**Kick-off: offshore drill pipe handling arm**

Our customer is a young company that refits older jack-up drilling rigs. Crews there still steer stands of drill pipe by hand. It wants a hydraulic arm that hangs in the derrick under the fingerboard and carries upright stands between setback and well centre. The first machines go straight to working crews, so wearing parts must be replaceable aboard.

**What it must do**
- Carry 4 t out to 2.4 m from its slewing axis, then 9.6 t·m, which is 3.1 t at 3.1 m.
- Place a stand anywhere from 1.6 to 3.1 m from that axis, and turn it through 180°.
- Shift sideways by 1.3 m, and lift a stand over 1.2 m of stick-up.
- Take pipe and collars of 73 to 241 mm. The rig's hoist bears stands beyond the load chart; we only guide those.
- Lift at 80 mm/s, shift at 200 mm/s and slew at 10°/s.
- Keep hold of the pipe and the load if power or a hose fails.

**What it must fit**
- One derrick face only: two seats 3,105 mm apart in height, each with four M24 bolts on 580 x 130 mm.
- Fixed structure may stand out 4.3 m from the seats. Total mass is 9 t at most.
- The rig gives oil at 210 bar and 100 L/min, and 24 V DC.
- Salt air to ISO 12944 C5, and a hazardous area: all electrics Ex.
- A mechanic needs a standing place on the machine, with guard rails at least 1.1 m high.

**Numbers**
We expect 12 a year, at a works cost under €280,000 each.

We have plate cutting, press brakes, welding, turning, medium milling, gear cutting, painting and an assembly hall. Foundries, forges, heat treaters, plastics firms and large-part machinists are within a day's drive.

## Design

## What the load chart does to the steel

4 t at 2.4 m is 39.2 kN x 2.4 m = 94 kN·m, and 2.75 t at the arm's full reach of 3.47 m gives the same. With the arm's own weight I estimate 112 and 125 kN·m at the slewing ring. The beam's worst case is the trolley at its outer end with the arm pointing straight out: (4.2 t of trolley and arm + 4 t) x 9.81 x 2.7 m = 217 kN·m, plus 112, plus about 20 for beam and walkway. That is 350 kN·m at the root.

## Four movements from one derrick face

With steel on one face only, a beam must stand out from it. A carriage climbs a mast bolted to the seats. The beam is fixed to the carriage, a trolley runs along the beam, and the arm slews below the trolley.

| Choice | Taken | Alternative | Why it loses |
|---|---|---|---|
| Beam | Closed box, 343 x 546 mm | Open I of the same plates | 125 kN·m of twist gives 28 MPa in the box, over 700 MPa in the I by plain twist |
| Lift | Cylinder pushing chain sheaves, 2:1 | Direct cylinder | Hung in the mast head likewise, its rod end climbs the full 1.5 m above it; the sheaves climb half |
| Arm | Folding V, two parallelograms | Telescope | 1.5 m of stroke and 0.5 m of overlap need a 2 m housing; at 1.6 m reach about 1 m sticks out behind |
| Elbow drive | Cross link, one cylinder | Second cylinder | Another valve, sensor and synchronised axis, against the cost aim |

All four arm links are 1,900 mm between pins. The cross link joins pins 245 mm beyond the front upper link's elbow pin and 320 mm up the main forearm link. The upper links swing from 9° to 45° and the forearm from 14° to 49°. The pipe axis then goes from 1.45 to 3.47 m, and the head sinks only about 70 mm.

## Force on each axis

| Axis | Needs | Has |
|---|---|---|
| Lift | 67 kN dead + 39 load + 24 friction = 130 kN | 140 mm bore at 180 bar, halved by the chains: 138 kN |
| Travel | 8.2 t to 0.25 m/s in 0.5 s: 4.1 kN, plus rolling | 10 kN at a 20-tooth, module 6 pinion |
| Slew | About 40 t·m² at full reach to 12°/s in 1.5 s: 5.6 kN·m, plus friction in the ring | 10 kN·m, 90:1 worm |
| Reach | About 30 kN, estimated | 125 mm bore relieved at 40 bar: 49 kN |
| Grip | 39.2 kN held by friction: 131 kN on the dies at 0.3, doubled for safety: 262 kN | 277 kN on the tongue, an estimated 139 kN on the dies with a 241 mm collar |
| Guide slide | Only its own mass; moves with jaws open | 4.9 kN |
| Claws | Side push of a stand, to be measured | 67 kN |

The leaf chains' three anchors at each end break at 600 kN together, 5.7 times the 106 kN of load and dead weight.

At the slewing ring the inner screws are worst: 4 x 125 / (20 x 0.38 m) = 66 kN each, on M20 class 10.9. A loaded trolley roller takes (125 / 0.53 m + 68 / 2) / 2 = 135 kN. A mast roller takes about 155 kN, with the roller pairs 1,170 mm apart. Both need the bearing maker's confirmation.

The beam's section modulus is 4.3 million mm³, so 350 kN·m gives 81 MPa. Cheeks, saddles and wings lead the root's load outward, toward the carriage sides.

## Holding a pipe that must not drop

A 140 mm cylinder pushes a tongue, and two links close two jaws. Three toothed dies centre the pipe. The jaws pass 249 mm and close to under 70 mm. Check valves sit on the cylinder itself, and a 2 L accumulator feeds it through a rigid pipe. The lift's holding valve is also screwed to its barrel, so no hose bears the load.

Above the jaws, two claws with plastic liners close round the pipe and let it slide. They ride on a rail with ±200 mm of stroke.

## Twelve a year: plate, not patterns

Casting patterns would be spread over twelve machines a year, so nearly everything is cut plate or sawn section, welded.

| Pieces | Material | Process and what it asks |
|---|---|---|
| Mast, carriage, beam, trolley, shoulder, elbow, head | S355 plate and bar; tube for the neck | Laser, plasma or saw; weld, stress-relieve, then machine seats and bores |
| Upper links, walkway frame | S355 tube | Sawn; drain and vent holes |
| Forearm sides | S355, 9.5 mm | Cut, then two brake bends |
| Running ways | Wear steel 450 HB | One bar each, welded on and ground, so no joint lies under a roller |
| Arm pins, rack, pinion | 42CrMo4 | Turned or tooth-cut, induction-hardened |
| Jaw plates | 42CrMo4 | Cut from quenched and tempered bar |
| Dies | 16MnCr5 | Milled, case-hardened; straight teeth |
| Arm bushes, side pads | Phosphor bronze | Turned; sawn and drilled |
| Claw liners, nose pad | Acetal | Cut from sheet |
| Head tray, shims | Stainless 316 | Laser; the tray is folded |

The large weldments go to an outside machinist.

**Bought:** cylinders, slewing drive, travel drive, rollers, sheaves, chains, rotary union, valves, sensors and load pins.

## Hoses across four moving joints

A hanging loop feeds the carriage. From there lines run through a drag chain under the walkway, over a tow post and down the trolley's face. Six oil lines and the signals cross the slewing axis in a rotary union with a slip ring. Two of the oil lines end at the reach cylinder; the rest follow the arm to the head, where a small chain serves the guide.

## Building it and keeping it running

1. Fit the chains' adjusters through the mast's foot, then stand it up; fit cylinder, yoke and sheaves.
2. Offer the carriage from the front; add rollers, pads and ties, and pin on the chains.
3. Bolt on the beam, run the trolley on from the tip, and fit the travel drive.
4. Lower the walkway on; bolt on the tow post.
5. Bolt the assembled arm under the slewing drive, then gripper and guide.
6. Lay the lines, set the encoders and proof-load.

Side pads draw out along the mast with the carriage in place. Dies and liners are screwed on.

## Check against the brief

| Target | Verdict |
|---|---|
| 4 t to 2.4 m, then 9.6 t·m | Not shown: the beam's root corners must be blended and the grip strengthened first, as under the weak spots. To be tested: no proof load yet |
| 1.6 to 3.1 m | Met: 1.45 to 3.47 m |
| Turn 180° | Met: 200° |
| Shift 1.3 m | Met: 1.5 m |
| 1.2 m stick-up | Met: 1.5 m of lift |
| 73 to 241 mm | Met for size. Missed for grip with 4 t on a 241 mm collar |
| Speeds on 210 bar, 100 L/min | Sized for 100 mm/s, 250 mm/s and 12°/s, at 46, 25 and 36 L/min; all three together run slower. To be tested |
| Hold on failure | To be tested |
| Derrick seats | Met: 3,105 mm apart, each with four M24 holes on 580 x 130 mm |
| 4.3 m stand-out | Met: 3.88 m |
| 9 t | Reckoned at 8.1 t without oil, hoses, cables and leaf chains: 6.8 t that the lift bears, and 1.3 t of mast, lift cylinder and sheaves. Not shown to be inside: the 0.9 t left must take what is missing here and the changes below. To be summed before release, then weighed |
| Salt air, C5 | 300 µm of paint; running faces are bare and need grease. To be tested |
| All electrics Ex | Specified throughout: encoders, stroke transducers, valve pressure sensors, the pipe sensor and the supply bulkhead's plug are ordered as Ex like the rest, since plain ones would miss the need. The rig's zone must still be named; versions for it may be larger than drawn, and dearer |
| 24 V DC | Met: one 24 V supply, fused at 20 A, feeds everything; at most nine coils work at once, 9 x 1.2 = 10.8 A |
| Rails 1.1 m | Height met, 1.31 m above the grating, on all four sides. Rails and toe boards run on to the deck's end and across it, where half a metre gapes before the carriage; ended at the stop button's post, they would leave the last 0.6 m open. Missed for the way in: a self-closing gate must take the place of one bay's rails where the rig's landing meets the deck, still to be settled |
| Wear parts aboard | Met for pads, dies and liners; arm bushes need their link taken off. Missed for the running ways, which are welded on. Question to the buyer: may they be renewed ashore? Screwed ways would need thicker bars and machined seats |
| €280,000 | Not costed: bought parts must be quoted and shop hours added up before the target can be judged. Plate weldments, one reach cylinder and bought drives serve it |

Weak spots, none of which I accept yet:
- Two sharp corners at the beam's root are estimated at 335 to 390 MPa, around the yield of S355. They must be blended before the proof load, to a radius still to be worked out against yield and fatigue, and need strain gauges at that load.
- On a 241 mm collar the dies press with an estimated 139 kN at the grip's rated pressure. At a friction of 0.3 that holds 4 t only 1.06 times. Friction on wet, worn collars must be measured. To hold twice the load the dies must press with 2 x 131 = 262 kN, from a larger cylinder; jaws, links, pins and the box round them must be worked out again for it. It nearly doubles the squeeze on thin pipe too, which must be checked for crushing.
- The lift has 6% in hand at its rated pressure, on estimated weight and friction. Oil, hoses, cables and leaf chains are not in that weight, and the changes above add weight. The force must be reckoned again with them, and a larger lift cylinder chosen if it passes 138 kN. Both must be measured at the proof load.

The model that follows has none of these changes yet, and no gate. They and the buyer's word on the rig's zone, the landing and the ways, which may alter mast and beam, hold up its release.

design.py (build123d, millimetres) builds the pieces and their assembly, and ends with product, the parts list, where each made piece names the folder of its shop programs. Part 1 of 6:

FILE: design.py
"""Suspended hydraulic pipe racker: mast, lifting beam with walkway, trolley, slewing shoulder, V arm, gripper and guide."""

import math
from collections import defaultdict, namedtuple
from functools import cache

from build123d import *


# ---------------------------------------------------------------- stock, fits
T3, T5, T6, T10, T13, T19, T25, T32, T38 = 3.04, 4.76, 6.35, 9.53, 12.7, 19.05, 25.4, 31.75, 38.1  # plate
EDGE = 0.3  # the long cut edges that a hand meets are broken before blasting
WAY_T6, WAY_T10, WAY_T19 = 5.9, 9.1, 18.6  # each way is one bar, stitched onto the stress-relieved and straightened weldment, and ground there
SHIM = 1.9
GAP = 0.1  # fit-up gap of a weld; the welder dresses cut seats until their boss goes in
PRESS = 0.1  # bronze bushes, over their seats
CLEAR = {6: 6.6, 8: 9, 10: 11, 12: 13.5, 16: 17.5, 20: 22, 24: 26}  # screw holes
SIDES = (-1, 1)
VENT, DRAIN = 6, 10  # each tube is open at its lowest face, and waxed inside
BEND_R, SHEET_R = 25, 4  # inside radii of bent plate and sheet

# ---------------------------------------------------------------- axes, as they stand
LINK = 1900  # all four links, pin to pin
STEP_X, STEP_Z = 200, 376  # second pin of each parallelogram
ELBOW_X = 132  # upper elbow pins, from the middle
UPPER_LEAN, FORE_LEAN, ELBOW_R = 16, 20.5, 100
SHOULDER_X, SHOULDER_Z = -195, LINK * math.cos(math.radians(UPPER_LEAN)) + STEP_Z + ELBOW_R  # front shoulder pin
BEAM_Z = SHOULDER_Z + 2048
MAST_Y, MAST_Z, DECK_Z = 2200, BEAM_Z - 1370, BEAM_Z + 975
LEVER, CRANK = 245, 320  # pins of the cross link, on the front upper link and the main forearm link
PIPE_X, AXIS_X = 575, 50  # the claws' middle at mid stroke, ahead of the wrist pin; and the gripped pipe's axis ahead of that
LIFT, TRAVEL, SLEW = (-600, 900), (-800, 700), (-190, 10)
REACH, GUIDE = (-80, 390), (-200, 200)

# ---------------------------------------------------------------- mast; from the middle of its foot's underside
MAST_BAY, MAST_BAYS, MAST_IN, MAST_FACE = 385, 8, 225, 154  # a box with a rib at each bay
MAST_H, MAST_WINDOW, RIB_WINDOW = MAST_BAY * MAST_BAYS, (220, 190, 60), (-135, 135, -131, 118, 25)
MAST_TOP = MAST_H + 2 * T25
MAST_WEB, MAST_RAIL = (15.875, 241.3), (101.6, 41.275)  # a web between two rails makes a channel
MAST_WAY, MAST_WAY_X, CHANNEL = (63.5, WAY_T10), 65, MAST_WEB[1] - 2 * WAY_T10  # hard ways for the rollers
PAD_WAY, MAST_RAIL_Y = (WAY_T10, 31.75), (MAST_WEB[1] + MAST_RAIL[1]) / 2  # and for the pads
MAST_END = (360, -168, 340)  # half width, front and back of foot and head
DERRICK_H, DERRICK_BOLTS = 250, [(x, z) for x in (-290, 290) for z in (-65, 65)]  # M24
HEAD_RIB_X, HEAD_RIB_H = 140, 150  # they bear the lift cylinder
BULKHEAD_AT = (650, 250)  # on an outrigger of the head
BULKHEAD_BOLTS = [(u, v) for u in (-75, 75) for v in (-110, 110)]
LIFT_VALVE_AT, DUMP_VALVE_AT, HEAD_GROMMET_AT = (-160, 220), (175, 220), (-190, 70)  # on the head

# ---------------------------------------------------------------- lift chains; the cylinder pushes their sheaves up, so the carriage goes twice as far
REEVING, CHAIN_PITCH, CHAIN_W, CHAIN_T = 2, 85, 50, 30  # three leaf chains BL1046, ISO 4347 LH2046
CHAINS = (-CHAIN_PITCH, 0, CHAIN_PITCH)
RAM_Y, SHEAVE_R, SHEAVE_W = -55, 150, 65  # from the mast's middle, and to the chain's pins
RAM_STROKE, RAM_TOP, RAM_HOLE, RAM_PIPE = tuple(end / REEVING for end in LIFT), 620, 163, 22
YOKE_H, YOKE_CHEEKS = 175, [CHAIN_PITCH * (k - 1.5) for k in range(4)]
YOKE_W, YOKE_BOLTS = 3 * CHAIN_PITCH + T19, [(x, y) for x in (-18, 18) for y in (-18, 18)]
ANCHOR_STUD, ANCHOR_H, ANCHOR_RISE, ANCHOR_T = 100, 70, 30, 36
FALL_Y, DEAD_END_Y = RAM_Y + SHEAVE_R, -108  # the chains' standing ends go down inside the mast, and forward to its foot
SADDLE_D, SADDLES = 50.8, ((FALL_Y, 2200, -1), (DEAD_END_Y, 990, 1))  # where a bar turns them, and on which side it stands
ANCHOR_BEAM, ANCHOR_BEAM_Z, ANCHOR_WINDOW = 76.2, 500, (350, 290, 765)  # the window's width, sill and head
ADJUSTER_STUD, ADJUSTER_H, ADJUSTER_SLEEVE = 220, 125, (50.8, 45)  # their nuts share the load out among the chains
LOCK_BLOCK, LOCK_BLOCK_X, LOCK_BAR_H, LOCK_BAR_Z = (31.75, 38.1, 150), 132, 50, 595  # a bar on two blocks keeps the adjusters from turning

# ---------------------------------------------------------------- beam; z from its centre
BEAM_TIP, BEAM_ROOT = -1265, 1860
FLANGE_W, WEB_H = 342.9, 508  # the webs are flush with the flanges' edges, and welded through
WEB_OUT, BEAM_TOP = FLANGE_W / 2, WEB_H / 2 + T19
STRIP_W, STRIP_Z, TRACK_BAR_W, TRACK_X = 76.2, 228, 57.15, 138  # each strip bears on a flange's edge
STRIP_T, TRACK_T, RACK_SEAT_T = WAY_T19, WAY_T10, WAY_T6  # all are ground in one setting on the welded beam
STRIP_OUT, TRACK_TOP = WEB_OUT + STRIP_T, BEAM_TOP + TRACK_T
STRIP_END, LOW_STRIP_END = 1335, 1720
DIAPHRAGMS = (-750, -200, 350, 900, 1450)
TIP_W, TIP_BOLTS = 375, [(x, z) for x in (-135, 0, 135) for z in (-225, 0, 225) if x or z]
ROOT_W, ROOT_H = 700, 730
ROOT_WINDOW = (260, 440, 60)  # the root is welded inside through it, and a thin plate then seals the beam
ROOT_BOLTS = [(x, z) for x in range(-270, 271, 90) for z in (-325, 325)]
CHEEK_IN, SADDLE_Y, SADDLE_Z, ROOT_SHELF_Z = 311, 1340, (-100, 165), 55
LEG_BOLT = (1645, 258)
BUFFER_X, BUFFER_D, BUFFER_H = 255, 80, 80
BUFFER_ANGLE, BUFFER_ANGLE_L = 127, 200
BUFFER_BOLTS = [(85, -60), (85, 60)]
MODULE, PINION_TEETH, PINION_SHIFT, BACKLASH = 6, 20, 0.25, 0.5
RACK, RACK_H, RACK_TEETH, RACK_BAR_H = 50.8, 44.45, 88, 34.925
PITCH = math.pi * MODULE
RACK_L = RACK_TEETH * PITCH
RACK_Y = sum(TRAVEL) / 2
RACK_BOLTS, RACK_BOLT_Z = range(-770, 771, 220), 22
PINION_Z = BEAM_TOP + RACK_SEAT_T + RACK_H - MODULE + MODULE * (PINION_TEETH / 2 + PINION_SHIFT)
PINION_W, PINION_BORE, KEY_W, KEYWAY, KEY_TOP = 60, 50, 14, 14.1, 28.8  # key DIN 6885 14 x 9, in a keyway D10

# ---------------------------------------------------------------- lift carriage; z from the beam's centre
FRONT_Y = BEAM_ROOT + T25
PAD_W, PAD_T, PAD_L, PAD_PLAY, PAD_Y = 44.45, 31.75, 290, 0.5, MAST_Y - MAST_RAIL_Y  # on the front rails' edges
PAD_BOLTS, PAD_SCREW_DEPTH = [(0, z) for z in (-80, 80)], 24  # from outside, behind the side covers
PAD_GROOVE, PAD_FEED = (6.35, 2, 230), 35  # width, depth and length of the grease groove, and its feed from the pad's end
CARRIAGE_IN, CARRIAGE_BACK, CARRIAGE_Z = MAST_IN + MAST_RAIL[0] + PAD_WAY[0] + PAD_PLAY + PAD_T + SHIM, 2500, (-705, 795)
CARRIAGE_OUT = CARRIAGE_IN + T25
BOX_H, BOX_X, BOX_Y = 330, 440, 1855  # roller boxes
BOXES = (CARRIAGE_Z[0] + BOX_H / 2, CARRIAGE_Z[1] - BOX_H / 2)
FRONT_COVER_BOLTS, SIDE_COVER_BOLTS = range(-350, 351, 140), (1960, 2180, 2400)
CARRIAGE_TIE_H, CARRIAGE_TIE_BOLTS = 300, [(s * (CARRIAGE_IN + T25 / 2), z) for s in SIDES for z in range(-120, 121, 60)]
CROWN_W, CROWN_Z, CROWN_WINDOW, CHAIN_Y = 620, 1025, (840, 940), MAST_Y + RAM_Y - SHEAVE_R
SHIELD_Y, SHIELD_X, SHIELD_Z = 2150, 660, (255, 455)
CARRIAGE_RIBS, CARRIAGE_RIB_D = (-290, 290), 115  # behind the beam's flanges
BEARING_D, BEARING_HOLE, BEARING_SEAT_D = 220, 224, 254  # the hole takes the bearing's spigot
BEARING_AT = [(MAST_Y - s * (CHANNEL - BEARING_D - GAP) / 2, z) for s, z in zip(SIDES, BOXES)]  # the lower bear backward, the upper forward
BEARING_BOLTS = [(y, z) for y in (-97, 97) for z in (-110, 110)]
MAIN_VALVES_AT, IO_AT = (2325, 335), (2250, 60)  # the control box is on the far side
IO_X = -CARRIAGE_OUT - 45  # its glands
VALVE_BOLTS = [(u, v) for u in (-140, 140) for v in (-70, 70)]
IO_BOLTS = [(u, v) for u in (-135, 135) for v in (-70, 70)]

# ---------------------------------------------------------------- walkway; z from the underside of the deck
DECK_W, DECK_Y, STRINGER_H, TUBE, RAIL_WALL = 730, (-1245, 1365), 76.2, 50.8, 3.175
STRINGER_X, DECK_IN = (DECK_W - TUBE) / 2, DECK_W - 2 * TUBE
STRINGER_DRAINS = (-1140, 0, 1090)
BEARERS = (DECK_Y[0] + TUBE / 2, -200, 1035, DECK_Y[1] - TUBE / 2)
POSTS, POST_TOP, RAILS, TOE_H = (BEARERS[0], -430, -300, 750, BEARERS[-1]), 1390, (485, 925, 1360), 130
GRATING_L, GRATING_H, GRATINGS = 1260, 25, (-580, 700)
GRATING_PITCH, GRATING_BAR = 22, 3  # no 20 ball drops through, EN ISO 14122-2
LEDGE_W, LEDGE_L = 38.1, 120  # seats of the gratings
LEDGE_X = (DECK_IN - LEDGE_W) / 2
GRATING_BOLTS = [(s * LEDGE_X, y) for s in SIDES for y in (-484, 0, 484)]
END_POST_Y = BEAM_TIP - T25 - T19 / 2
LEG_FRONT, LEG_BAR = 1170, 60  # the trolley stays clear of the legs with its buffer pressed home
TRAY_W, TRAY_H, TRAY_Z, TRAY_END, TRAY_BAR_Y = 220, 55, -330, 1300, LEG_FRONT + LEG_BAR / 2
LIFTING_EYES, TOE_IN = (-1105, 980), 12
STOP_Z, STOP_BOLTS = 1100, [(0, -45), (0, 45)]  # emergency stop

# ---------------------------------------------------------------- trolley; from the beam's centre, on the slew axis
ROLLER_D, ROLLER_W, ROLLER_BORE, ROLLER_Y, ROLLER_PLAY = 150, 75, 60, 265, 0.1
LUG_W, LUG_H, LUG_NOSE, LUG_IN = 140, 94, 50, 38.5
PIN_BOLTS = [(-41, 0), (41, 0)]  # through the flange of each 60 pin
LOAD_Z, GUIDE_X = TRACK_TOP + ROLLER_D / 2 + ROLLER_PLAY, STRIP_OUT + ROLLER_D / 2 + ROLLER_PLAY
LOW_Z = LOAD_Z + 0.6  # the lower rollers stand clear until the trolley tips
ROOF_Z, TROLLEY_IN, TROLLEY_L = LOAD_Z + LUG_H, GUIDE_X + LUG_H + T19 + SHIM, 780
ROOF_TOP, TROLLEY_OUT = ROOF_Z + T32, TROLLEY_IN + T25
FRAME_Y, DECK_WINDOW = 122, (490, 195, 60)  # the two frames that keep it square, and the way to the pinion
ROOF_RIB_Y, ROOF_RIB_H = 305, 85  # over the load rollers
BEAM_ROOM, RACK_ROOM = (200, 295), (70, 345)  # what frames and end plates leave open
FRAME_CORNER, FRAME_SLOT = 40, (160, 80)  # round the beam, and in each leg
BRACKET_Z, BRACKET_BOLTS = 222, [(y, z) for y in (-100, 100) for z in (-105, -35, 35, 105)]
JACK_HOLES, PLUG_WELD_Z = [(-42, -117), (-42, 117)], 468  # threads that ease a bracket off its shims
END_BOLTS = (-300, -100, 100, 300)
STRIKER_Y, STRIKER_IN = 360, 215
BASE_X, BASE_Y, SLEW_TOP = 270, 330, -630
BASE_Z = SLEW_TOP + T32
HOSE_SLOT, HOSE_SLOT_AT = (120, 70), (40, -541)  # it ends short of the frame that carries the base
DRIVE_NECK, DRIVE_PCD = 130, 200  # the drive is shifted on its screws to set the backlash
TOW_X, TOW_TOP, TOW_BOLTS = 325, 815, [(x, y) for x in (-35, 35) for y in (-70, 70)]
TRAVEL_SWITCH_AT, SLEW_SWITCH_AT, SWITCH_BOLTS = (250, -165), (212, -262), [(-25, 0), (25, 0)]
JUNCTION_AT = (-290, -110)  # on the roof

# ---------------------------------------------------------------- slewing drive
SLEW_D, SLEW_H, SLEW_BORE, SLEW_RACE, SLEW_RING_D = 610, 110, 300, 470, 580
SLEW_IN_PCD, SLEW_OUT_PCD, SLEW_BOLTS = 380, 530, 20
RING_SEAT, RING_FIT = 2.5, 0.2  # each ring stands in a recess that is milled after welding
BASE_DRAINS, DOG_HOLES = [(x, y) for x in (-150, 150) for y in (-290, 290)], [(315, 52), (340, 52)]  # they also hold for milling
UNION_HOLE, UNION_PCD, UNION_ARM, UNION_ARM_ANGLE = 170, 200, 170, 45  # rotary union on the slew axis
UNION_FLOAT, TORQUE_PIN_D, TORQUE_PIN_H, TORQUE_SLOT = 10, 19.05, 40, 22  # its rotor hangs free, and a pin in its fork takes it round
WORM_Y, WORM_Z, WORM_D, SLEW_RATIO = 330, -55, 79, 90
STOP_ANGLE, STOP_R, STOP_BAR = -118, 335, (50.8, 76.2)

# ---------------------------------------------------------------- arm pivots
PIN_D, PIN_PLAY = 70, 0.1  # eyes and bosses are bored in line and faced after welding
EYE_D, EYE_L = 107.95, 50.8
BOSS_D, BOSS_BORE, BOSS_L = 114.3, 85, 84
BUSH_L, BUSH_FLANGE_D, BUSH_FLANGE = 70, 108, 6
WELDED_PLAY = 1.5  # beside a face that stays as welded
ARM_OUT = 246  # outer faces of shoulder and elbow
ARM_IN = ARM_OUT - T25
BOSS_OUT = ARM_OUT - EYE_L - 0.5 - BUSH_FLANGE
LINK_Y = BOSS_OUT - BOSS_L / 2
PIN_END, KEEPER_IN, KEEPER_W, KEEPER_L = 20, 27.2, 40, 120
KEEPER_SLOTS = (10.5, 14)  # one keeper places the pin, the other takes the fork as wide as it was welded
KEEPER_BOLTS, KEEPER_ANGLE, KEEPER_FLOOR = [(50, -45), (50, 45)], -35, KEEPER_IN - 0.2
NIPPLE, NIPPLE_PITCH, NIPPLE_L, NIPPLE_TAP, GREASE_BEYOND, GREASE_OUTLET = 16, 1.5, 8, 12, 9, 5  # DIN 71412, M16 x 1.5
ARM_GREASE, CROSS_GREASE, WRIST_GREASE = 178, 72, 68  # where the grease leaves the pins

# ---------------------------------------------------------------- shoulder; from its front pin
NECK_D, NECK_FLANGE_D, NECK_RIBS = 457.2, 590, 10
NECK_BORE = SLEW_IN_PCD + 30  # it leaves the heads of the slew's inner screws free
SHOULDER_TOP, SHOULDER_SPAN, SHOULDER_IN = 1148, (-530, 500), ARM_OUT - T19
NECK_H = BEAM_Z + SLEW_TOP - SLEW_H + RING_SEAT - T32 - SHOULDER_Z - SHOULDER_TOP - T25
SOCKET_WAY = 40  # a socket reaches the slew's inner screws through the top, as the arm is turned under them
THROAT, SHELF_Z, SHOULDER_FOOT = (-325, 200), 108, -477
INNER_OUT = 100
CLEVIS_AT, CLEVIS_R, CLEVIS_TOP, CLEVIS_BACK, CLEVIS_OUT = (180, -335), 68, -235, -60, INNER_OUT - T19  # the reach cylinder's lugs lap the inner plates
SHOULDER_RIBS, SHOULDER_STAY_Z, TOP_RIB_X = (-230, 160), 665, 195
NECK_BOX_AT, NECK_CAMERA_AT = (465, 0), (460, 160)
GROMMET_D, HOSE_BAR_D, HOSE_BAR_AT = 36, 38.1, (-310, 1002)

# ---------------------------------------------------------------- links; along them from the first pin
UPPER_TUBE, FRONT_WALL, REAR_WALL, CAP_AT = (177.8, 76.2), 12.7, 9.525, 150
CAP_LIP, CAP_DRAIN, CAP_DRAIN_AT = 6, 8, (-70, 0)  # each tube drains at its lowest edge
EYE_PLATE_Y, EYE_R = (UPPER_TUBE[1] - T19) / 2, 80
TUBE_IN, LAP = LINK_Y - UPPER_TUBE[1] / 2, (1350, 1620, 1835)  # tip, shoulder and end of a lap plate
TIE, FRONT_TIES, REAR_TIES = 76.2, (1790,), (500, 1400)
REAR_CLAMPS, MAIN_CLAMPS, MAIN_CLAMP_Y = (450, 1000, 1550), (470, 850, 1370), 128
CROSS_IN, CROSS_R, CROSS_TIE_D = 45, 65, 50.8
CROSS_OUT = CROSS_IN + T38 + BUSH_FLANGE + WELDED_PLAY
LEVER_OUT = LINK_Y + EYE_PLATE_Y + T19 / 2
FORE_OUT, FORE_TIP, FORE_LEG = 165, 76, 108  # half widths: at the elbow, at the wrist, between the legs
FORE_CRANK, FORE_INSET, MAIN_CHEEK_IN = (1530, 1730), 6, 105
INNER_R, INNER_FACE, ARCH = 85, (130, 1810), 1250
MAIN_R, MAIN_FACE, MAIN_BACK = 115, (400, 1790), 750
MAIN_CHEEK_END = MAIN_BACK + 100  # the cheeks run on into the closed box, and are welded to its face and back
MAIN_WINDOW, MAIN_SLOTS = 1015, (225, 310, 395)
ELBOW_WINDOW, ELBOW_SPACER_Z, SPACER_D, SPIGOT_D = (-205, 280), -415, 63.5, 40

# ---------------------------------------------------------------- wrist; from its upper pin
WRIST_IN, WRIST_TOP, WRIST_FRONT, WRIST_SHELF = 86, 122, 392, -35
WRIST_OUT = WRIST_IN + T19
WRIST_BOSS_L = 2 * (WRIST_IN - BUSH_FLANGE - WELDED_PLAY)
WRIST_HOLES, PIPE_SENSOR_AT, WRIST_CAMERA_AT = [(160, 75), (250, -115)], (328, 65), (435, -55)
JUNCTION_BOLTS, WRIST_JUNCTION_X = [(-50, 0), (50, 0)], 200
CAMERA_BOLTS = [(0, -50), (0, 50)]
DATA_PLATES, TAG_T = [(254, -35), (254, -268)], 1.52
LOAD_PLUG_R, LOAD_PLUG_L = 23, 25  # both wrist pins measure their load; their plugs are on the far side

# ---------------------------------------------------------------- gripper and guide; from the claws' middle, on the wrist's top
HEAD_FLANGE, HEAD_FLANGE_W = (-455, -175), 410
HEAD_BOLTS = [(x, y) for x in range(-425, -204, 55) for y in (-187, 187)]
GRIP_IN, GRIP_REAR, GRIP_NOSE, GRIP_ROOF = 155, -795, 145, 348
GRIP_OUT = GRIP_IN + T13
JAW_SLOT, HORN_X = (AXIS_X - 28, AXIS_X + 45, T19 + 1, 235), -35  # each jaw's heel opens into a slot of the side
JAW_PIVOT, JAW_TURN = (AXIS_X - 161, 62), -16
COLLAR_X, COLLAR_ROOM, DECK_FRONT = AXIS_X + 9, 248, AXIS_X - 45  # floor and deck clear a 9.5 inch collar
JAW_SWING, JAW_ON_PIPE = (-8, -41.6), -30.8  # open, they pass 249; shut, they would hold 68; on 5 inch pipe
JAW_T, JAW_EYE, JAW_TAIL, THRUST = 50.8, 38, (-75, 16), 6
JAW_SEAT, JAW_HEEL, DIE_AT, JAW_DIE_W, TONGUE_W = 104, 129, 167, 32, 44
HEEL_BAR, HEEL_BAR_Z, HEEL_SCREW_AT = (121, 174), (T19 + 6, 229), 160  # it ties a jaw's two plates, and shuts the slot
DIE_L, DIE_T, DIE_FACE, DIE_LAND, DIE_SCREWS = 150, 15, 102, 6, (-63, 63)  # the screws stand on lands beyond the teeth
DIE_PITCH, DIE_TOOTH, DIE_TENON, TENON_PLAY = 6, 2.7, 5, 0.2
Toggle = namedtuple("Toggle", "link eye y thick gap pin link_bush link_bush_l pivot pivot_bush pivot_bush_l")  # y: where the links are pinned to the crosshead
JAWS, CLAWS = Toggle(104, 25, 28, JAW_T, 52, 35, 39, 50, 50, 55, 50), Toggle(90, 22, 24, T25, 26.5, 25, 28, 25, 40, 44, 40)
JAW_Z = T19 + THRUST + JAW_T + JAWS.gap / 2
WASHER_PLAY = 0.6  # the upper thrust washer of each jaw and claw is faced to suit the welded box
GRIP_DECK = 2 * JAW_Z - T19 + WASHER_PLAY
CROSSHEAD_BACK, ROD_BLOCK, TONGUE_L = 30, (90, 90), 204
TONGUE_REST_X, TONGUE_REST_D, REST_SPIGOT, REST_PRESS = TONGUE_L - 110, 30, 16, 0.06
BULKHEAD_X, DECK_DRAINS = -440, [(-350, -80), (-350, 80), (-260, 0)]
Mount = namedtuple("Mount", "high wide screw thick spigot")  # a cylinder's flange; its screws stand so far from the axis
GRIP_MOUNT, CLAW_MOUNT, SLIDE_MOUNT = Mount(50, 105, 20, 32, 100), Mount(50, 50, 12, 20, 60), Mount(33, 33, 10, 20, 45)
LIFT_MOUNT = Mount(92, 80, 16, 30, RAM_HOLE)
ACCUMULATOR_Z, ACCUMULATOR_BOLTS = 228, [(y, z) for y in (-62, 62) for z in (-40, 40)]
HEAD_TRAY_W, HEAD_TRAY_H = 70, 50
HEAD_TRAY, HEAD_TRAY_Z, HEAD_TRAY_BOLTS = (-1265, -280), 165, (-740, -530, -320)
TRACK_Z, TRACK_SPAN, TRACK_IN, TRACK_W = GRIP_ROOF + 2 * T19, (-1380, -195), 70, 177.8
RAIL_Z, RAIL_PITCH, RAIL_HOLES, RAIL_X, RAIL_H = 547, 105, 11, -790, 60
BLOCKS, BLOCK_BOLTS = (-950, -600), [(x, y) for x in (-40, 40) for y in (-50, 50)]
BLOCK_SEAT, BLOCK_SEAT_W, BLOCK_SEAT_END, BLOCK_SEAT_R = 1.5, 124, -490, 8  # the seat of the rail's carriages is milled after welding
SLIDE_Z, SLIDE_SPAN, SLIDE_W, SKIRT_IN = RAIL_Z + RAIL_H - BLOCK_SEAT, (-1030, -40), 310, 105
YOKE_X, SLIDE_CYLINDER_Z, SKIRT_RIBS = -770, 412, (-1130, -1085, -780, -720, -330)
SLIDE_TAIL, SKIRT_Z, CHORD, CHORD_END = -1175, SLIDE_Z - 77, (25.4, 38.1), -350  # skirts below the base and a chord on each edge make it a beam
CAGE_Y, CAGE_IN, CHORD_TOP = (SLIDE_W - CHORD[1]) / 2, SLIDE_W / 2 - CHORD[1], SLIDE_Z + T19 + CHORD[0]
CLAW_PIVOT, CLAW_TURN, CLAW_SWING, CLAW_H, CLAW_LEVER = (-180, 85), 18, (0, 26), 125, (-12, -60)  # open, they pass 300
CLAW_BOSS_D, CLAW_BAND, CLAW_KNEE, CLAW_BEND, CLAW_NOSE = 63.5, 45, 207, 48, 150
LINER_ROOM, LINER_SPAN, LINER_NOSE, LINER_LEAD, LINER_PROUD = 88, (120, 146), 19, 10, 6  # from the flank round to the nose
LINER_Z, FLANK_BOLT, NOSE_BOLTS = CLAWS.gap / 2 + 1.5 * T19, 150, (55, 115)
CLAW_Z = SLIDE_Z + T19 + THRUST + CLAW_H / 2
GUIDE_TOP = 2 * CLAW_Z - SLIDE_Z - T19 + WASHER_PLAY
GUIDE_REAR, GUIDE_BULKHEAD, ANCHOR_X = -850, -470, -440
GUIDE_DRAINS = [(x, y) for x in (-790, -300) for y in (-85, 85)]
HEAD_CHAIN_Y, HEAD_CHAIN_Z = -195, (193, 473)  # with the arm folded, the chain passes between the shoulder's sides
TAIL_LINES_Y = 120  # and the lines to the slide cylinder's tail pass between its ribs
HEAD_VALVES_X, NOSE_PAD_BOLTS = -600, [(-118, -50), (-118, 50)]
PAD_CENTRE, PAD_R, PIPE_ROOM = (37, 0), 125, 145  # the nose pad takes the largest collar, and the steel stands back from it
NOSE_PAD_BACK, PAD_STOP_W = -140, 130  # a welded bar behind the pad takes the pipe's push off its screws
CAGE_SPAN, CAGE_TOP, CAGE_CHEEK, SLIDE_TAG_AT = (GUIDE_REAR + 57.15, -510), 880, 69.85, (-1020, SLIDE_Z - 36)  # bars and blocks guard the claw cylinder and the valves
CAGE_RODS, CAGE_ROD_D, CAGE_BAR_Z, CAGE_BAR_D = (737, 797, 835), 25.4, 692, 38.1


def sin(angle):
    return math.sin(math.radians(angle))


def cos(angle):
    return math.cos(math.radians(angle))


def turned(spot, angle, about=(0, 0)):
    """A point turned by an angle and set down at another."""
    return about[0] + spot[0] * cos(angle) - spot[1] * sin(angle), about[1] + spot[0] * sin(angle) + spot[1] * cos(angle)


def polar(diameter, count, start=0):
    return [turned((diameter / 2, 0), start + 360 * k / count) for k in range(count)]


def pattern(mount):
    return [(a * mount.high, b * mount.wide) for a in SIDES for b in SIDES]


def shifted(spots, u=0, v=0):
    return [(a + u, b + v) for a, b in spots]


def heading(a, b):
    return math.degrees(math.atan2(b[1] - a[1], b[0] - a[0]))


def crosshead_x(tail, toggle):
    """Where a crosshead's pins stand, with its links on the tails of the jaws."""
    return tail[0] - math.sqrt(toggle.link**2 - (tail[1] - toggle.y) ** 2)


# the arm's pins, as x and z
PIN_A = (SHOULDER_X, SHOULDER_Z)
PIN_B = (SHOULDER_X - STEP_X, SHOULDER_Z - STEP_Z)
ELBOW_1, ELBOW_2, PIN_E = (turned((s, 0), UPPER_LEAN - 90, pin) for s, pin in ((LINK, PIN_A), (LINK, PIN_B), (LINK + LEVER, PIN_A)))
ELBOW_3, ELBOW_4 = (ELBOW_1[0] + 2 * ELBOW_X, ELBOW_1[1]), (ELBOW_2[0] + 2 * (ELBOW_X + STEP_X), ELBOW_2[1])
WRIST_1, WRIST_2, PIN_F = (turned((s, 0), 90 - FORE_LEAN, pin) for s, pin in ((LINK, ELBOW_3), (LINK, ELBOW_4), (CRANK, ELBOW_4)))
PIN_C = (SHOULDER_X + CLEVIS_AT[0], SHOULDER_Z + CLEVIS_AT[1])
CROSS_L, REACH_L = math.dist(PIN_E, PIN_F), math.dist(PIN_C, PIN_F)
HEAD_X, HEAD_Z = WRIST_1[0] + PIPE_X, WRIST_1[1] + WRIST_TOP + T25

# the head's pins, as x and y
JAW_PIN = turned(JAW_TAIL, JAW_TURN, JAW_PIVOT)
CLAW_PIN = turned(CLAW_LEVER, CLAW_TURN, CLAW_PIVOT)
TONGUE_X, CROSSHEAD_X = crosshead_x(JAW_PIN, JAWS), crosshead_x(CLAW_PIN, CLAWS)
GRIP = tuple(round(crosshead_x(turned(JAW_TAIL, angle, JAW_PIVOT), JAWS) - TONGUE_X, 1) for angle in JAW_SWING)
ON_PIPE = round(crosshead_x(turned(JAW_TAIL, JAW_ON_PIPE, JAW_PIVOT), JAWS) - TONGUE_X, 1)
CLAW = tuple(round(crosshead_x(turned(CLAW_LEVER, angle, CLAW_PIVOT), CLAWS) - CROSSHEAD_X, 1) for angle in CLAW_SWING)


# ================================================================ features


def under(thickness):
    """The sketch plane of a plate that lies evenly about z = 0."""
    return Plane.XY.offset(-thickness / 2)


def outline(*corners):
    """A polygon; a third number rounds that corner."""
    with BuildSketch() as sketch:
        Polygon(*(corner[:2] for corner in corners), align=None)
        for u, v, radius in (corner for corner in corners if len(corner) == 3):
            fillet(sketch.vertices().sort_by_distance((u, v, 0))[0], radius)
    return sketch.sketch


def span(u0, u1, v0, v1, *radius):
    return outline(*((u, v, *radius) for u, v in ((u0, v0), (u1, v0), (u1, v1), (u0, v1))))


def mirrored(*corners):
    """An outline of which the half on the side of +u is given."""
    return outline(*corners, *((-u, *rest) for u, *rest in corners[::-1] if u))


def balanced(*corners):
    """An outline of which the half on the side of +v is given."""
    return outline(*corners, *((u, -v, *rest) for u, v, *rest in corners[::-1] if v))


def belt(*circles):
    """The outline of a belt laid anticlockwise round circles (u, v, radius); it passes inside those of negative radius."""
    runs = []
    for a, b in zip(circles, circles[1:] + circles[:1]):
        out = heading(a, b) - math.degrees(math.acos((a[2] - b[2]) / math.dist(a[:2], b[:2])))
        runs.append((turned((a[2], 0), out, a), turned((b[2], 0), out, b), out))
    with BuildSketch() as sketch:
        with BuildLine():
            for circle, before, after in zip(circles, runs[-1:] + runs, runs):
                if circle[2]:
                    sweep = (after[2] - before[2]) % 360 - 360 * (circle[2] < 0)
                    ThreePointArc(before[1], turned((circle[2], 0), before[2] + sweep / 2, circle), after[0])
                Line(*after[:2])
        make_face()
    return sketch.sketch


def holes(diameter, spots):
    with Locations(*spots):
        Circle(diameter / 2, mode=Mode.SUBTRACT)


def opening(sketch):
    add(sketch, mode=Mode.SUBTRACT)


def facing(point, way):
    """A place whose z points the given way."""
    return Plane(point, z_dir=way).location


def stub(diameter, length, point=(0, 0, 0), way=(0, 0, 1), mode=Mode.ADD):
    """A cylinder that starts at a point and runs the given way."""
    with Locations(facing(point, way)):
        Cylinder(diameter / 2, length, align=(Align.CENTER, Align.CENTER, Align.MIN), mode=mode)


def drilled(diameter, depth, points, way):
    for point in points:
        stub(diameter, depth, point, way, Mode.SUBTRACT)


def block(x0, x1, y0, y1, z0, z1, radius=0, mode=Mode.ADD):
    """A box whose upright edges may be rounded."""
    extrude(Pos(0, 0, z0) * span(x0, x1, y0, y1, *[radius] * bool(radius)), amount=z1 - z0, dir=(0, 0, 1), mode=mode)


def spun(*corners):
    """Revolves a half section, given as radius and z."""
    revolve(Plane.XZ * outline(*corners), axis=Axis.Z)


def sleeve_section(outside, bore, z0, z1, lead=1):
    r, ri = outside / 2, bore / 2
    return (ri + lead, z0), (r - lead, z0), (r, z0 + lead), (r, z1 - lead), (r - lead, z1), (ri + lead, z1), (ri, z1 - lead), (ri, z0 + lead)


def keeper_holes(pin, angle=KEEPER_ANGLE):
    holes(8, [turned(spot, angle, pin) for spot in KEEPER_BOLTS])


def break_edges(part):
    """Chamfers a plate's outline and windows on both faces. Round holes are left as they are."""
    skin = [face for face in part.faces() if abs(face.normal_at().Z) > 0.5 and face.area > 500]
    rims = [edge for face in skin for edge in face.edges()]
    chamfer([edge for edge in rims if rims.count(edge) == 1 and not edge.is_closed], EDGE)


def plate(sketch, thickness):
    """A plate that needs nothing but its outline."""
    with BuildPart() as part:
        extrude(under(thickness) * sketch, amount=thickness, dir=(0, 0, 1))
    return part.part


def bar(width, height, length):
    with BuildPart() as part:
        Box(width, height, length)
    return part.part


def tube(width, height, wall, length, tapped=(), vents=(0,)):
    """Rectangular tube along z, vented on its -x face; M8 holes go into its +x face."""
    with BuildPart() as part:
        with BuildSketch(under(length)):
            RectangleRounded(width, height, 2 * wall)
            RectangleRounded(width - 2 * wall, height - 2 * wall, wall, mode=Mode.SUBTRACT)
        extrude(amount=length)
        drilled(VENT, wall, [(-width / 2, 0, z) for z in vents], (1, 0, 0))
        drilled(8, wall, [(width / 2, 0, z) for z in tapped], (-1, 0, 0))
    return part.part


def channel(width, height, length):
    """Sheet along x with both edges folded up; its underside is z = 0."""
    half, inside = width / 2, width / 2 - T3
    section = outline((-half, height), (-half, 0, SHEET_R + T3), (half, 0, SHEET_R + T3), (half, height), (inside, height),
                      (inside, T3, SHEET_R), (-inside, T3, SHEET_R), (-inside, height))
    extrude(Plane.YZ * section, amount=length, dir=(1, 0, 0))


# ================================================================ mast


def make_mast_rail():
    return bar(*MAST_RAIL, MAST_H)


def make_mast_way():
    return bar(*MAST_WAY, MAST_H)


def make_pad_way():
    return bar(*PAD_WAY, MAST_H)


def make_mast_web():
    return bar(*MAST_WEB, MAST_H)


def mast_panel(bays, *openings):
    """The ribs are welded and painted through its windows."""
    with BuildPart() as panel:
        with BuildSketch(under(T6)):
            Rectangle(2 * MAST_IN, MAST_H / 2)
            with Locations(*[(0, MAST_BAY * (bay + 0.5) - MAST_H / 4) for bay in bays]):
                RectangleRounded(*MAST_WINDOW, mode=Mode.SUBTRACT)
            for window in openings:
                opening(window)
        extrude(amount=T6)
    return panel.part


def make_mast_panel():
    return mast_panel(range(MAST_BAYS // 2))


def make_anchor_panel():
    """The lower half of the mast's front. The chains are set through its large window."""
    (wide, sill, head), middle = ANCHOR_WINDOW, T25 + MAST_H / 4
    return mast_panel(range(2, MAST_BAYS // 2), span(-wide / 2, wide / 2, sill - middle, head - middle, 40))


def make_anchor_beam():
    with BuildPart() as beam:
        Box(ANCHOR_BEAM, ANCHOR_BEAM, 2 * MAST_IN)
        drilled(25, ANCHOR_BEAM, [(-ANCHOR_BEAM / 2, 0, z) for z in CHAINS], (1, 0, 0))
    return beam.part


def make_adjuster_sleeve():
    """It brings the nuts down to where a spanner reaches them."""
    return sleeve(ADJUSTER_SLEEVE[0], CLEAR[24], ADJUSTER_SLEEVE[1])


def make_lock_block():
    with BuildPart() as seat:
        Box(*LOCK_BLOCK)
        drilled(12, LOCK_BLOCK[1], [(0, -LOCK_BLOCK[1] / 2, LOCK_BAR_Z - ANCHOR_BEAM_Z - (ANCHOR_BEAM + LOCK_BLOCK[2]) / 2)], (0, 1, 0))
    return seat.part


def make_lock_bar():
    with BuildPart() as lock:
        with BuildSketch(under(T13)):
            RectangleRounded(2 * LOCK_BLOCK_X + LOCK_BLOCK[0], LOCK_BAR_H, 6)
            holes(CLEAR[12], [(s * LOCK_BLOCK_X, 0) for s in SIDES])
        extrude(amount=T13)
    return lock.part


def make_chain_saddle():  # the chains lie still on it
    with BuildPart() as saddle:
        Cylinder(SADDLE_D / 2, 2 * MAST_IN)
    return saddle.part


def make_mast_rib():  # its cut corners clear the welds and let water down
    deep = MAST_FACE - T6
    with BuildPart() as rib:
        with BuildSketch(under(T10)):
            add(mirrored((MAST_IN - 12, -deep), (MAST_IN, 12 - deep), (MAST_IN, deep - 12), (MAST_IN - 12, deep)))
            opening(span(*RIB_WINDOW))
            holes(RAM_HOLE + 3, [(0, RAM_Y)])
        extrude(amount=T10)
    return rib.part


def make_head_rib():
    return plate(span(T6 - MAST_FACE, MAST_FACE - T6, -HEAD_RIB_H, 0), T19)


def make_mast_foot():
    half, front, back = MAST_END
    with BuildPart() as foot:
        with BuildSketch(under(T25)):
            add(mirrored((half, front, 30), (half, back)))
            opening(span(-200, 200, -115, 115, 40))  # drains the mast
            opening(span(-250, 250, 195, 290, 40))
        extrude(amount=T25)
        break_edges(foot)
    return foot.part


def make_mast_head():
    half, front, back = MAST_END
    x, y = BULKHEAD_AT
    with BuildPart() as head:
        with BuildSketch(under(T25)):
            add(outline((-half, front, 30), (half, front, 30), (half, y - 200, 40), (x + 110, y - 150, 30), (x + 110, y + 150, 30),
                        (half + 30, y + 150, 20), (half + 30, back), (-half, back)))
            opening(span(x - 50, x + 50, y - 95, y + 95, 20))
            holes(RAM_HOLE, [(0, RAM_Y)])
            opening(span(-RAM_HOLE / 2 - RAM_PIPE, 0, RAM_Y - 16, RAM_Y + 16, 10))  # for the barrel's pipe
            holes(LIFT_MOUNT.screw, shifted(pattern(LIFT_MOUNT), 0, RAM_Y))
            opening(span(-CHAIN_PITCH - 35, CHAIN_PITCH + 35, FALL_Y - 23, FALL_Y + 23, 10))
            holes(GROMMET_D, [HEAD_GROMMET_AT])
            holes(12, shifted(BULKHEAD_BOLTS, x, y) + shifted(VALVE_BOLTS, *DUMP_VALVE_AT) + shifted(VALVE_BOLTS, *LIFT_VALVE_AT))
        extrude(amount=T25)
        break_edges(head)
    return head.part


def make_derrick_plate():
    with BuildPart() as seat:
        with BuildSketch(under(T25)):
            half, high = MAST_END[0], DERRICK_H / 2
            add(mirrored((160, -35, 30), (230, -high, 15), (half, -high, 15), (half, high, 15), (230, high, 15), (160, 35, 30)))
            holes(CLEAR[24], DERRICK_BOLTS)
        extrude(amount=T25)
        break_edges(seat)
    return seat.part


def lug(height, screws=PIN_BOLTS, thickness=T25):
    """A fork's cheek, standing on v = -height, bored for a 60 pin at the origin."""
    with BuildPart() as cheek:
        with BuildSketch(under(thickness)):
            add(mirrored((LUG_W / 2, -height), (LUG_W / 2, LUG_NOSE, 45)))
            holes(ROLLER_BORE, [(0, 0)])
        extrude(amount=thickness)
        drilled(8, thickness, [(*spot, -thickness / 2) for spot in screws], (0, 0, 1))
    return cheek.part


def make_yoke_cheek():
    return lug(YOKE_H, thickness=T19)


def make_yoke_base():
    with BuildPart() as base:
        with BuildSketch(under(T38)):
            RectangleRounded(YOKE_W + 14, LUG_W + 14, 6)
            holes(CLEAR[12], YOKE_BOLTS)
        extrude(amount=T38)
    return base.part


# ================================================================ lift carriage


def make_carriage_front():
    (low, high), reach = CARRIAGE_Z, BOX_H / 2 - T25 - 25
    with BuildPart() as front:
        with BuildSketch(under(T25)):
            add(mirrored((CARRIAGE_OUT, low), (CARRIAGE_OUT, high), (CROWN_W / 2, high), (CROWN_W / 2, CROWN_Z)))
            for s in SIDES:
                opening(span(s * 170 - 85, s * 170 + 85, *CROWN_WINDOW, 20))
                opening(span(s * 190 - 100, s * 190 + 100, BOXES[1] - reach, BOXES[1] + reach, 40))  # behind the cover
            opening(span(-280, 280, BOXES[0] - reach, BOXES[0] + reach, 60))  # behind the cover
            opening(span(-280, 280, -245, 245, 60))  # behind the beam's root plate
            holes(24, ROOT_BOLTS)
        extrude(amount=T25)
    return front.part


def make_crown_bar():
    """The chains' anchors stand in it."""
    back = CHAIN_Y + 30
    with BuildPart() as crown:
        with BuildSketch(under(T32)):
            add(mirrored((CROWN_W / 2, FRONT_Y - T25, 10), (CROWN_W / 2, FRONT_Y + T25 + 15, 10), (CHAIN_PITCH + 45, back, 20)))
            holes(CLEAR[24], [(x, CHAIN_Y) for x in CHAINS])
        extrude(amount=T32)
    return crown.part


def make_crown_band():
    return bar(T25, T25, CROWN_W)


def make_crown_rib():  # between the anchors; it leads their pull down to the corner ribs
    back, foot = FRONT_Y + T25, BOXES[1] - BOX_H / 2 - 10
    return plate(outline((back, foot), (back + 80, foot), (CHAIN_Y + 22, BOXES[1] + BOX_H / 2), (CHAIN_Y + 22, CROWN_Z), (back, CROWN_Z)), T19)


def carriage_side(screw, spots, *windows):
    with BuildPart() as side:
        with BuildSketch(under(T25)):
            add(span(FRONT_Y + T25, CARRIAGE_BACK, *CARRIAGE_Z))
            holes(BEARING_SEAT_D + 2 * GAP, BEARING_AT)
            for y, z in BEARING_AT:
                holes(20, shifted(BEARING_BOLTS, y, z))
                holes(CLEAR[16], shifted(PAD_BOLTS, PAD_Y, z))
            holes(screw, spots)
            for window in windows:
                opening(window)
        extrude(amount=T25)
        drilled(12, 30, [(CARRIAGE_BACK, z + v, 0) for z in BOXES for u, v in CARRIAGE_TIE_BOLTS if u > 0], (-1, 0, 0))
    return side.part


def make_carriage_side():
    return carriage_side(12, shifted(VALVE_BOLTS, *MAIN_VALVES_AT))


def make_far_carriage_side():  # the ways are cleaned and greased through its window
    return carriage_side(8, shifted(IO_BOLTS, *IO_AT), span(2070, 2370, -270, -70, 80))


def make_carriage_rib():
    back = FRONT_Y + T25
    return plate(mirrored((CARRIAGE_IN, back + CARRIAGE_RIB_D), (CARRIAGE_IN, back + 15), (CARRIAGE_IN - 15, back)), T25)


def make_corner_rib():  # it ends short of the side pad, which slides out past it
    back, rib = FRONT_Y + T25, (CHAIN_PITCH + T19) / 2
    deep = back + CARRIAGE_RIB_D
    return plate(outline((rib, back), (CARRIAGE_IN - 15, back), (CARRIAGE_IN, back + 15), (CARRIAGE_IN, deep), (MAST_IN, deep), (rib, back + 70)), T19)


def make_carriage_tie():  # closes a roller box behind the mast
    with BuildPart() as tie:
        with BuildSketch(under(T10)):
            RectangleRounded(2 * CARRIAGE_OUT + 10, CARRIAGE_TIE_H, 6)
            SlotOverall(560, 140, mode=Mode.SUBTRACT)
            holes(CLEAR[12], CARRIAGE_TIE_BOLTS)
        extrude(amount=T10)
        break_edges(tie)
    return tie.part


def make_side_pad():  # two of the four take the arm's side moment at a time
    """It runs on +z. It is greased at its +y end, and drawn out along the rail by that end."""
    wide, deep, long = PAD_GROOVE
    with BuildPart() as pad:
        Box(PAD_W, PAD_L, PAD_T)
        with BuildSketch(Plane.XY.offset(PAD_T / 2)):
            SlotOverall(long, wide, rotation=90)
        extrude(amount=-deep, mode=Mode.SUBTRACT)
        drilled(16, PAD_SCREW_DEPTH, [(*spot, -PAD_T / 2) for spot in PAD_BOLTS], (0, 0, 1))
        drilled(NIPPLE, NIPPLE_TAP, [(0, PAD_L / 2, 0)], (0, -1, 0))
        drilled(NIPPLE - NIPPLE_PITCH, PAD_FEED + GREASE_BEYOND, [(0, PAD_L / 2, 0)], (0, -1, 0))
        drilled(GREASE_OUTLET, PAD_T / 2, [(0, PAD_L / 2 - PAD_FEED, PAD_T / 2)], (0, 0, -1))
    return pad.part


def make_bearing_shim():  # behind a side pad: its fork slides in past the slackened screws
    with BuildPart() as shim:
        with BuildSketch(under(SHIM)):
            add(span(-PAD_W / 2, PAD_W / 2, -PAD_L / 2, PAD_L / 2 + 18, 4))
            opening(span(-9, 9, -PAD_L, PAD_BOLTS[-1][1] + 10, 8))
            holes(8, [(0, PAD_L / 2 + 8)])  # for a hook
        extrude(amount=SHIM)
    return shim.part


def make_box_shelf():
    with BuildPart() as shelf:
        with BuildSketch(under(T25)):
            add(mirrored((BOX_X, BOX_Y), (BOX_X, CARRIAGE_BACK), (CARRIAGE_OUT + GAP, CARRIAGE_BACK), (CARRIAGE_OUT + GAP, FRONT_Y)))
        extrude(amount=T25)
        drilled(12, 25, [(x, BOX_Y, 0) for x in FRONT_COVER_BOLTS], (0, 1, 0))
        for s in SIDES:
            drilled(12, 25, [(s * BOX_X, y, 0) for y in SIDE_COVER_BOLTS], (-s, 0, 0))
    return shelf.part


def cover_bolts(row):
    return [(u, s * (BOX_H - T25) / 2) for u in row for s in SIDES]

def box_cover(u0, u1, bolts):
    with BuildPart() as cover:
        with BuildSketch(under(T5)):
            add(span(u0, u1, -BOX_H / 2 - 6, BOX_H / 2 + 6, 6))
            holes(CLEAR[12], cover_bolts(bolts))
        extrude(amount=T5)
    return cover.part


def make_front_cover():
    return box_cover(-BOX_X - T5, BOX_X + T5, FRONT_COVER_BOLTS)


def make_side_cover():
    return box_cover(BOX_Y, CARRIAGE_BACK, SIDE_COVER_BOLTS)


def make_valve_shield():
    return plate(outline((CARRIAGE_OUT, SHIELD_Z[0]), (SHIELD_X, SHIELD_Z[0], 8), (SHIELD_X, SHIELD_Z[1], 8), (CARRIAGE_OUT, SHIELD_Z[1])), T6)


def make_transport_lug():
    with BuildPart() as eye:
        with BuildSketch(under(T19)):
            add(outline((1870, 345, 30), (1870, 80, 30), (1990, -50, 20), (2070, -50, 20), (2070, 235, 20), (1960, 235, 20), (1960, 345, 30)))
            opening(span(1950, 2030, 60, 200, 15))
            holes(40, [(1915, 295)])
        extrude(amount=T19)
    return eye.part


# ================================================================ beam


def make_beam_flange():
    return bar(FLANGE_W, T19, BEAM_ROOT - BEAM_TIP)


def buffer_seats():
    """Each buffer's side of the beam, the y of its bracket's face, and the way it looks. The far one is."""
    near, far = TRAVEL[0] - STRIKER_Y - BUFFER_H, TRAVEL[1] + STRIKER_Y + BUFFER_H
    return (1, near, 1), (-1, near, 1), (-1, far, -1)


def beam_web(side):
    middle = (BEAM_ROOT + BEAM_TIP) / 2
    with BuildPart() as web:
        Box(T13, WEB_H, BEAM_ROOT - BEAM_TIP)
        for s, y, way in buffer_seats():
            drilled(16, T13, [(-T13 / 2, z, middle - y - way * (along - T19)) for along, z in BUFFER_BOLTS if s == side], (1, 0, 0))
    return web.part


def make_front_web():
    return beam_web(1)


def make_rear_web():
    return beam_web(-1)


def make_diaphragm():
    half, high = WEB_OUT - T13, WEB_H / 2
    with BuildPart() as wall:
        with BuildSketch(under(T10)):
            add(mirrored((half - 25, -high), (half, 25 - high), (half, high - 25), (half - 25, high)))
            SlotOverall(300, 160, rotation=90, mode=Mode.SUBTRACT)
        extrude(amount=T10)
    return wall.part


def make_upper_strip():
    return bar(STRIP_T, STRIP_W, STRIP_END - BEAM_TIP)


def make_lower_strip():
    return bar(STRIP_T, STRIP_W, LOW_STRIP_END - BEAM_TIP)


def make_roller_track():
    return bar(TRACK_BAR_W, TRACK_T, STRIP_END - BEAM_TIP)


def make_rack_seat():
    return bar(RACK, RACK_SEAT_T, RACK_L)


def make_tip_plate():
    with BuildPart() as tip:
        with BuildSketch(under(T25)):
            Rectangle(TIP_W, 2 * BEAM_TOP)
            holes(16, TIP_BOLTS)
        extrude(amount=T25)
    return tip.part


def make_root_plate():
    with BuildPart() as root:
        with BuildSketch(under(T25)):
            RectangleRounded(ROOT_W, ROOT_H, 20)
            holes(CLEAR[24], ROOT_BOLTS)
            RectangleRounded(*ROOT_WINDOW, mode=Mode.SUBTRACT)
        extrude(amount=T25)
    return root.part


def make_root_seal():
    wide, high, corner = ROOT_WINDOW
    return plate(RectangleRounded(wide + 20, high + 20, corner + 10), T5)


def make_root_cheek():
    with BuildPart() as cheek:
        with BuildSketch(under(T19)):
            add(outline((BEAM_ROOT, 300), (1510, 300, 20), (1510, 70), (SADDLE_Y, 70), (SADDLE_Y, -100), (1830, -350), (BEAM_ROOT, -350)))
            opening(outline((1400, -30, 20), (1770, -240, 20), (1770, 10, 30)))
            holes(CLEAR[24], [LEG_BOLT])
        extrude(amount=T19)
    return cheek.part


def make_root_saddle():
    return plate(span(WEB_OUT, CHEEK_IN, *SADDLE_Z), T19)


def make_root_wing():  # spreads a flange's load to the cheek
    return plate(outline((FLANGE_W / 2, LOW_STRIP_END + 5), (CHEEK_IN, BEAM_ROOT - 60), (CHEEK_IN, BEAM_ROOT), (FLANGE_W / 2, BEAM_ROOT)), T19)


def make_root_shelf():
    return plate(span(WEB_OUT, CHEEK_IN, SADDLE_Y + T19, BEAM_ROOT), T13)


def make_buffer_bracket():
    with BuildPart() as angle:
        with BuildSketch(under(BUFFER_ANGLE_L)):
            add(outline((0, 0), (BUFFER_ANGLE, 0), (BUFFER_ANGLE, T19), (T19, T19), (T19, BUFFER_ANGLE), (0, BUFFER_ANGLE)))
        extrude(amount=BUFFER_ANGLE_L)
        drilled(CLEAR[16], T19, [(0, along, z) for along, z in BUFFER_BOLTS], (1, 0, 0))
        drilled(CLEAR[12], T19, [(BUFFER_X - WEB_OUT, 0, 0)], (0, 1, 0))
    return angle.part


def make_rack_bar():
    with BuildPart() as seat:
        Box(T25, RACK_BAR_H, RACK_L)
        drilled(12, T25, [(-T25 / 2, RACK_BOLT_Z - RACK_BAR_H / 2, z) for z in RACK_BOLTS], (1, 0, 0))
    return seat.part


def make_rack():
    slope, line = math.tan(math.radians(20)), RACK_H / 2 - MODULE
    half = PITCH / 4 + BACKLASH / 2
    space = mirrored((half - 1.25 * MODULE * slope, line - 1.25 * MODULE), (half + 2 * MODULE * slope, line + 2 * MODULE))
    with BuildPart() as rack:
        with BuildSketch(Plane.XZ.offset(-RACK / 2)):
            Rectangle(RACK_L, RACK_H)
            with GridLocations(PITCH, 1, RACK_TEETH + 1, 1):
                opening(space)
        extrude(amount=RACK)
        drilled(CLEAR[12], RACK, [(x, -RACK / 2, RACK_BOLT_Z - RACK_SEAT_T - RACK_H / 2) for x in RACK_BOLTS], (0, 1, 0))
    return rack.part


# ================================================================ walkway


def make_stringer():
    """The posts drain into it, and it drains through its underside."""
    middle = sum(DECK_Y) / 2
    with BuildPart() as stringer:
        add(tube(STRINGER_H, TUBE, T5, DECK_Y[1] - DECK_Y[0], vents=()))
        drilled(DRAIN, T5, [(STRINGER_H / 2, 0, y - middle) for y in POSTS], (-1, 0, 0))
        drilled(DRAIN, T5, [(-STRINGER_H / 2, 0, y - middle) for y in STRINGER_DRAINS], (1, 0, 0))
    return stringer.part


def make_stringer_cap():
    return plate(span(-TUBE / 2, TUBE / 2, 0, STRINGER_H, 2 * T5), T3)


def make_bearer():
    return tube(TUBE, TUBE, T5, DECK_IN, vents=(200,))


def runner(k):
    """The middle tube of the deck, between two bearers."""
    return tube(TUBE, TUBE, T5, BEARERS[k + 1] - BEARERS[k] - TUBE)


def make_grating_ledge():
    with BuildPart() as ledge:
        with BuildSketch(under(T13)):
            Rectangle(LEDGE_W, LEDGE_L)
            holes(8, [(0, 0)])
        extrude(amount=T13)
    return ledge.part


def make_tip_runner():
    return runner(0)


def make_middle_runner():
    return runner(1)


def make_root_runner():
    return runner(2)


def make_post():
    return tube(TUBE, TUBE, RAIL_WALL, POST_TOP - STRINGER_H, vents=())


def make_post_cap():
    return plate(span(-TUBE / 2, TUBE / 2, -TUBE / 2, TUBE / 2, 6.35), T3)


def bay(k):
    return POSTS[k + 1] - POSTS[k] - TUBE


def make_short_rail():
    return tube(TUBE, TUBE, RAIL_WALL, bay(0))


def make_long_rail():
    return tube(TUBE, TUBE, RAIL_WALL, bay(2))


def make_root_rail():
    return tube(TUBE, TUBE, RAIL_WALL, bay(3))


def make_end_rail():
    return tube(TUBE, TUBE, RAIL_WALL, DECK_IN)


def toe_board(length, foot=STRINGER_H):
    return plate(span(-length / 2, length / 2, foot, STRINGER_H + TOE_H), T5)


def make_short_toe_board():
    return toe_board(bay(0))


def make_long_toe_board():
    return toe_board(bay(2))


def make_root_toe_board():
    return toe_board(bay(3))


def make_end_toe_board():
    return toe_board(DECK_IN, TUBE)


def make_end_post():
    top = DECK_Z - BEAM_Z - T13
    with BuildPart() as post:
        with BuildSketch(under(T19)):
            add(mirrored((TIP_W / 2, -BEAM_TOP), (TIP_W / 2, 830, 20), (DECK_W / 2, 830, 10), (DECK_W / 2, top)))
            for low, high in ((-165, 150), (290, 490), (545, 765)):
                opening(span(-60, 60, low, high, 15))
            holes(CLEAR[16], TIP_BOLTS)
        extrude(amount=T19)
        break_edges(post)
    return post.part


def make_deck_seat():
    return plate(span(-DECK_W / 2, DECK_W / 2, END_POST_Y - T19 / 2, DECK_Y[0] + 75), T13)


def make_deck_leg():
    top, window = DECK_Z - BEAM_Z, LEG_FRONT + LEG_BAR
    with BuildPart() as leg:
        with BuildSketch(under(T19)):
            add(outline((LEG_FRONT, top), (LEG_FRONT, 330, 30), (1320, 205, 30), (1700, 205, 25), (1700, 310, 25), (1400, 310, 20), (1400, top)))
            opening(outline((window, top - 70, 15), (window, 360, 15), (1290, 310, 15), (1340, 310, 15), (1340, top - 70, 15)))
            holes(CLEAR[24], [LEG_BOLT])
        extrude(amount=T19)
        break_edges(leg)
    return leg.part


def make_tray_bar():
    return tube(TUBE, TUBE, T5, 2 * (CHEEK_IN + T19))


TRAY_L = TRAY_END - END_POST_Y - T19 / 2


def tray_slots():
    with BuildSketch() as drains:
        with Locations(*[(x, 0) for x in range(250, 2500, 300)]):
            SlotOverall(110, 25, rotation=90)
    return drains.sketch


def make_chain_tray():
    with BuildPart() as tray:
        channel(TRAY_W, TRAY_H, TRAY_L)
        extrude(tray_slots(), amount=T3, dir=(0, 0, 1), mode=Mode.SUBTRACT)
    return tray.part


def make_stop_plate():
    with BuildPart() as seat:
        with BuildSketch(under(T10)):
            RectangleRounded(80, 120, 8)
            holes(6, STOP_BOLTS)
        extrude(amount=T10)
    return seat.part


def make_lifting_eye():
    with BuildPart() as eye:
        with BuildSketch(under(T13)):
            add(mirrored((45, 65, 10), (45, -75, 44)))
            holes(50, [(0, -30)])
        extrude(amount=T13)
    return eye.part


# ================================================================ trolley


def trolley_side_features():
    """What both side plates have: bracket bolts, seats of the lower roller pins, and lifting holes."""
    for y in (-ROLLER_Y, ROLLER_Y):
        for s in SIDES:
            holes(CLEAR[16], shifted(BRACKET_BOLTS, y, s * BRACKET_Z))
        holes(ROLLER_BORE + 2, [(y, -LOW_Z)])
        holes(8, shifted(PIN_BOLTS, y, -LOW_Z))
        holes(36, [(y, 522)])


def make_trolley_front():
    half, low = TROLLEY_L / 2, -ROOF_TOP
    with BuildPart() as side:
        with BuildSketch(under(T25)):
            add(mirrored((half, low), (half, -low), (335, 500, 30), (ROLLER_Y, 600, 45), (195, 500, 30), (150, ROOF_Z + 16, 30)))
            trolley_side_features()
            for y in (-ROLLER_Y, ROLLER_Y):
                holes(10, shifted(JACK_HOLES, y))
                holes(20, [(y, PLUG_WELD_Z)])
        extrude(amount=T25)
        break_edges(side)
    return side.part


def make_trolley_rear():
    half, low = TROLLEY_L / 2, -ROOF_TOP
    with BuildPart() as side:
        with BuildSketch(under(T25)):
            add(mirrored((half, low), (half, -low), (335, 500, 30), (ROLLER_Y, 600, 45), (205, 515, 30)))
            trolley_side_features()
            holes(ROLLER_BORE + 2, [(s * ROLLER_Y, LOAD_Z) for s in SIDES])  # the boring bar's way to the upper lugs
            holes(DRIVE_NECK + 3, [(0, PINION_Z)])
            opening(span(-95, 95, -320, 180, 70))
            holes(16, shifted(polar(DRIVE_PCD, 6, 30), 0, PINION_Z))
        extrude(amount=T25)
        break_edges(side)
    return side.part


def end_plate_holes():
    for s in SIDES:
        drilled(12, 25, [(x, s * TROLLEY_L / 2, 0) for x in END_BOLTS], (0, -s, 0))
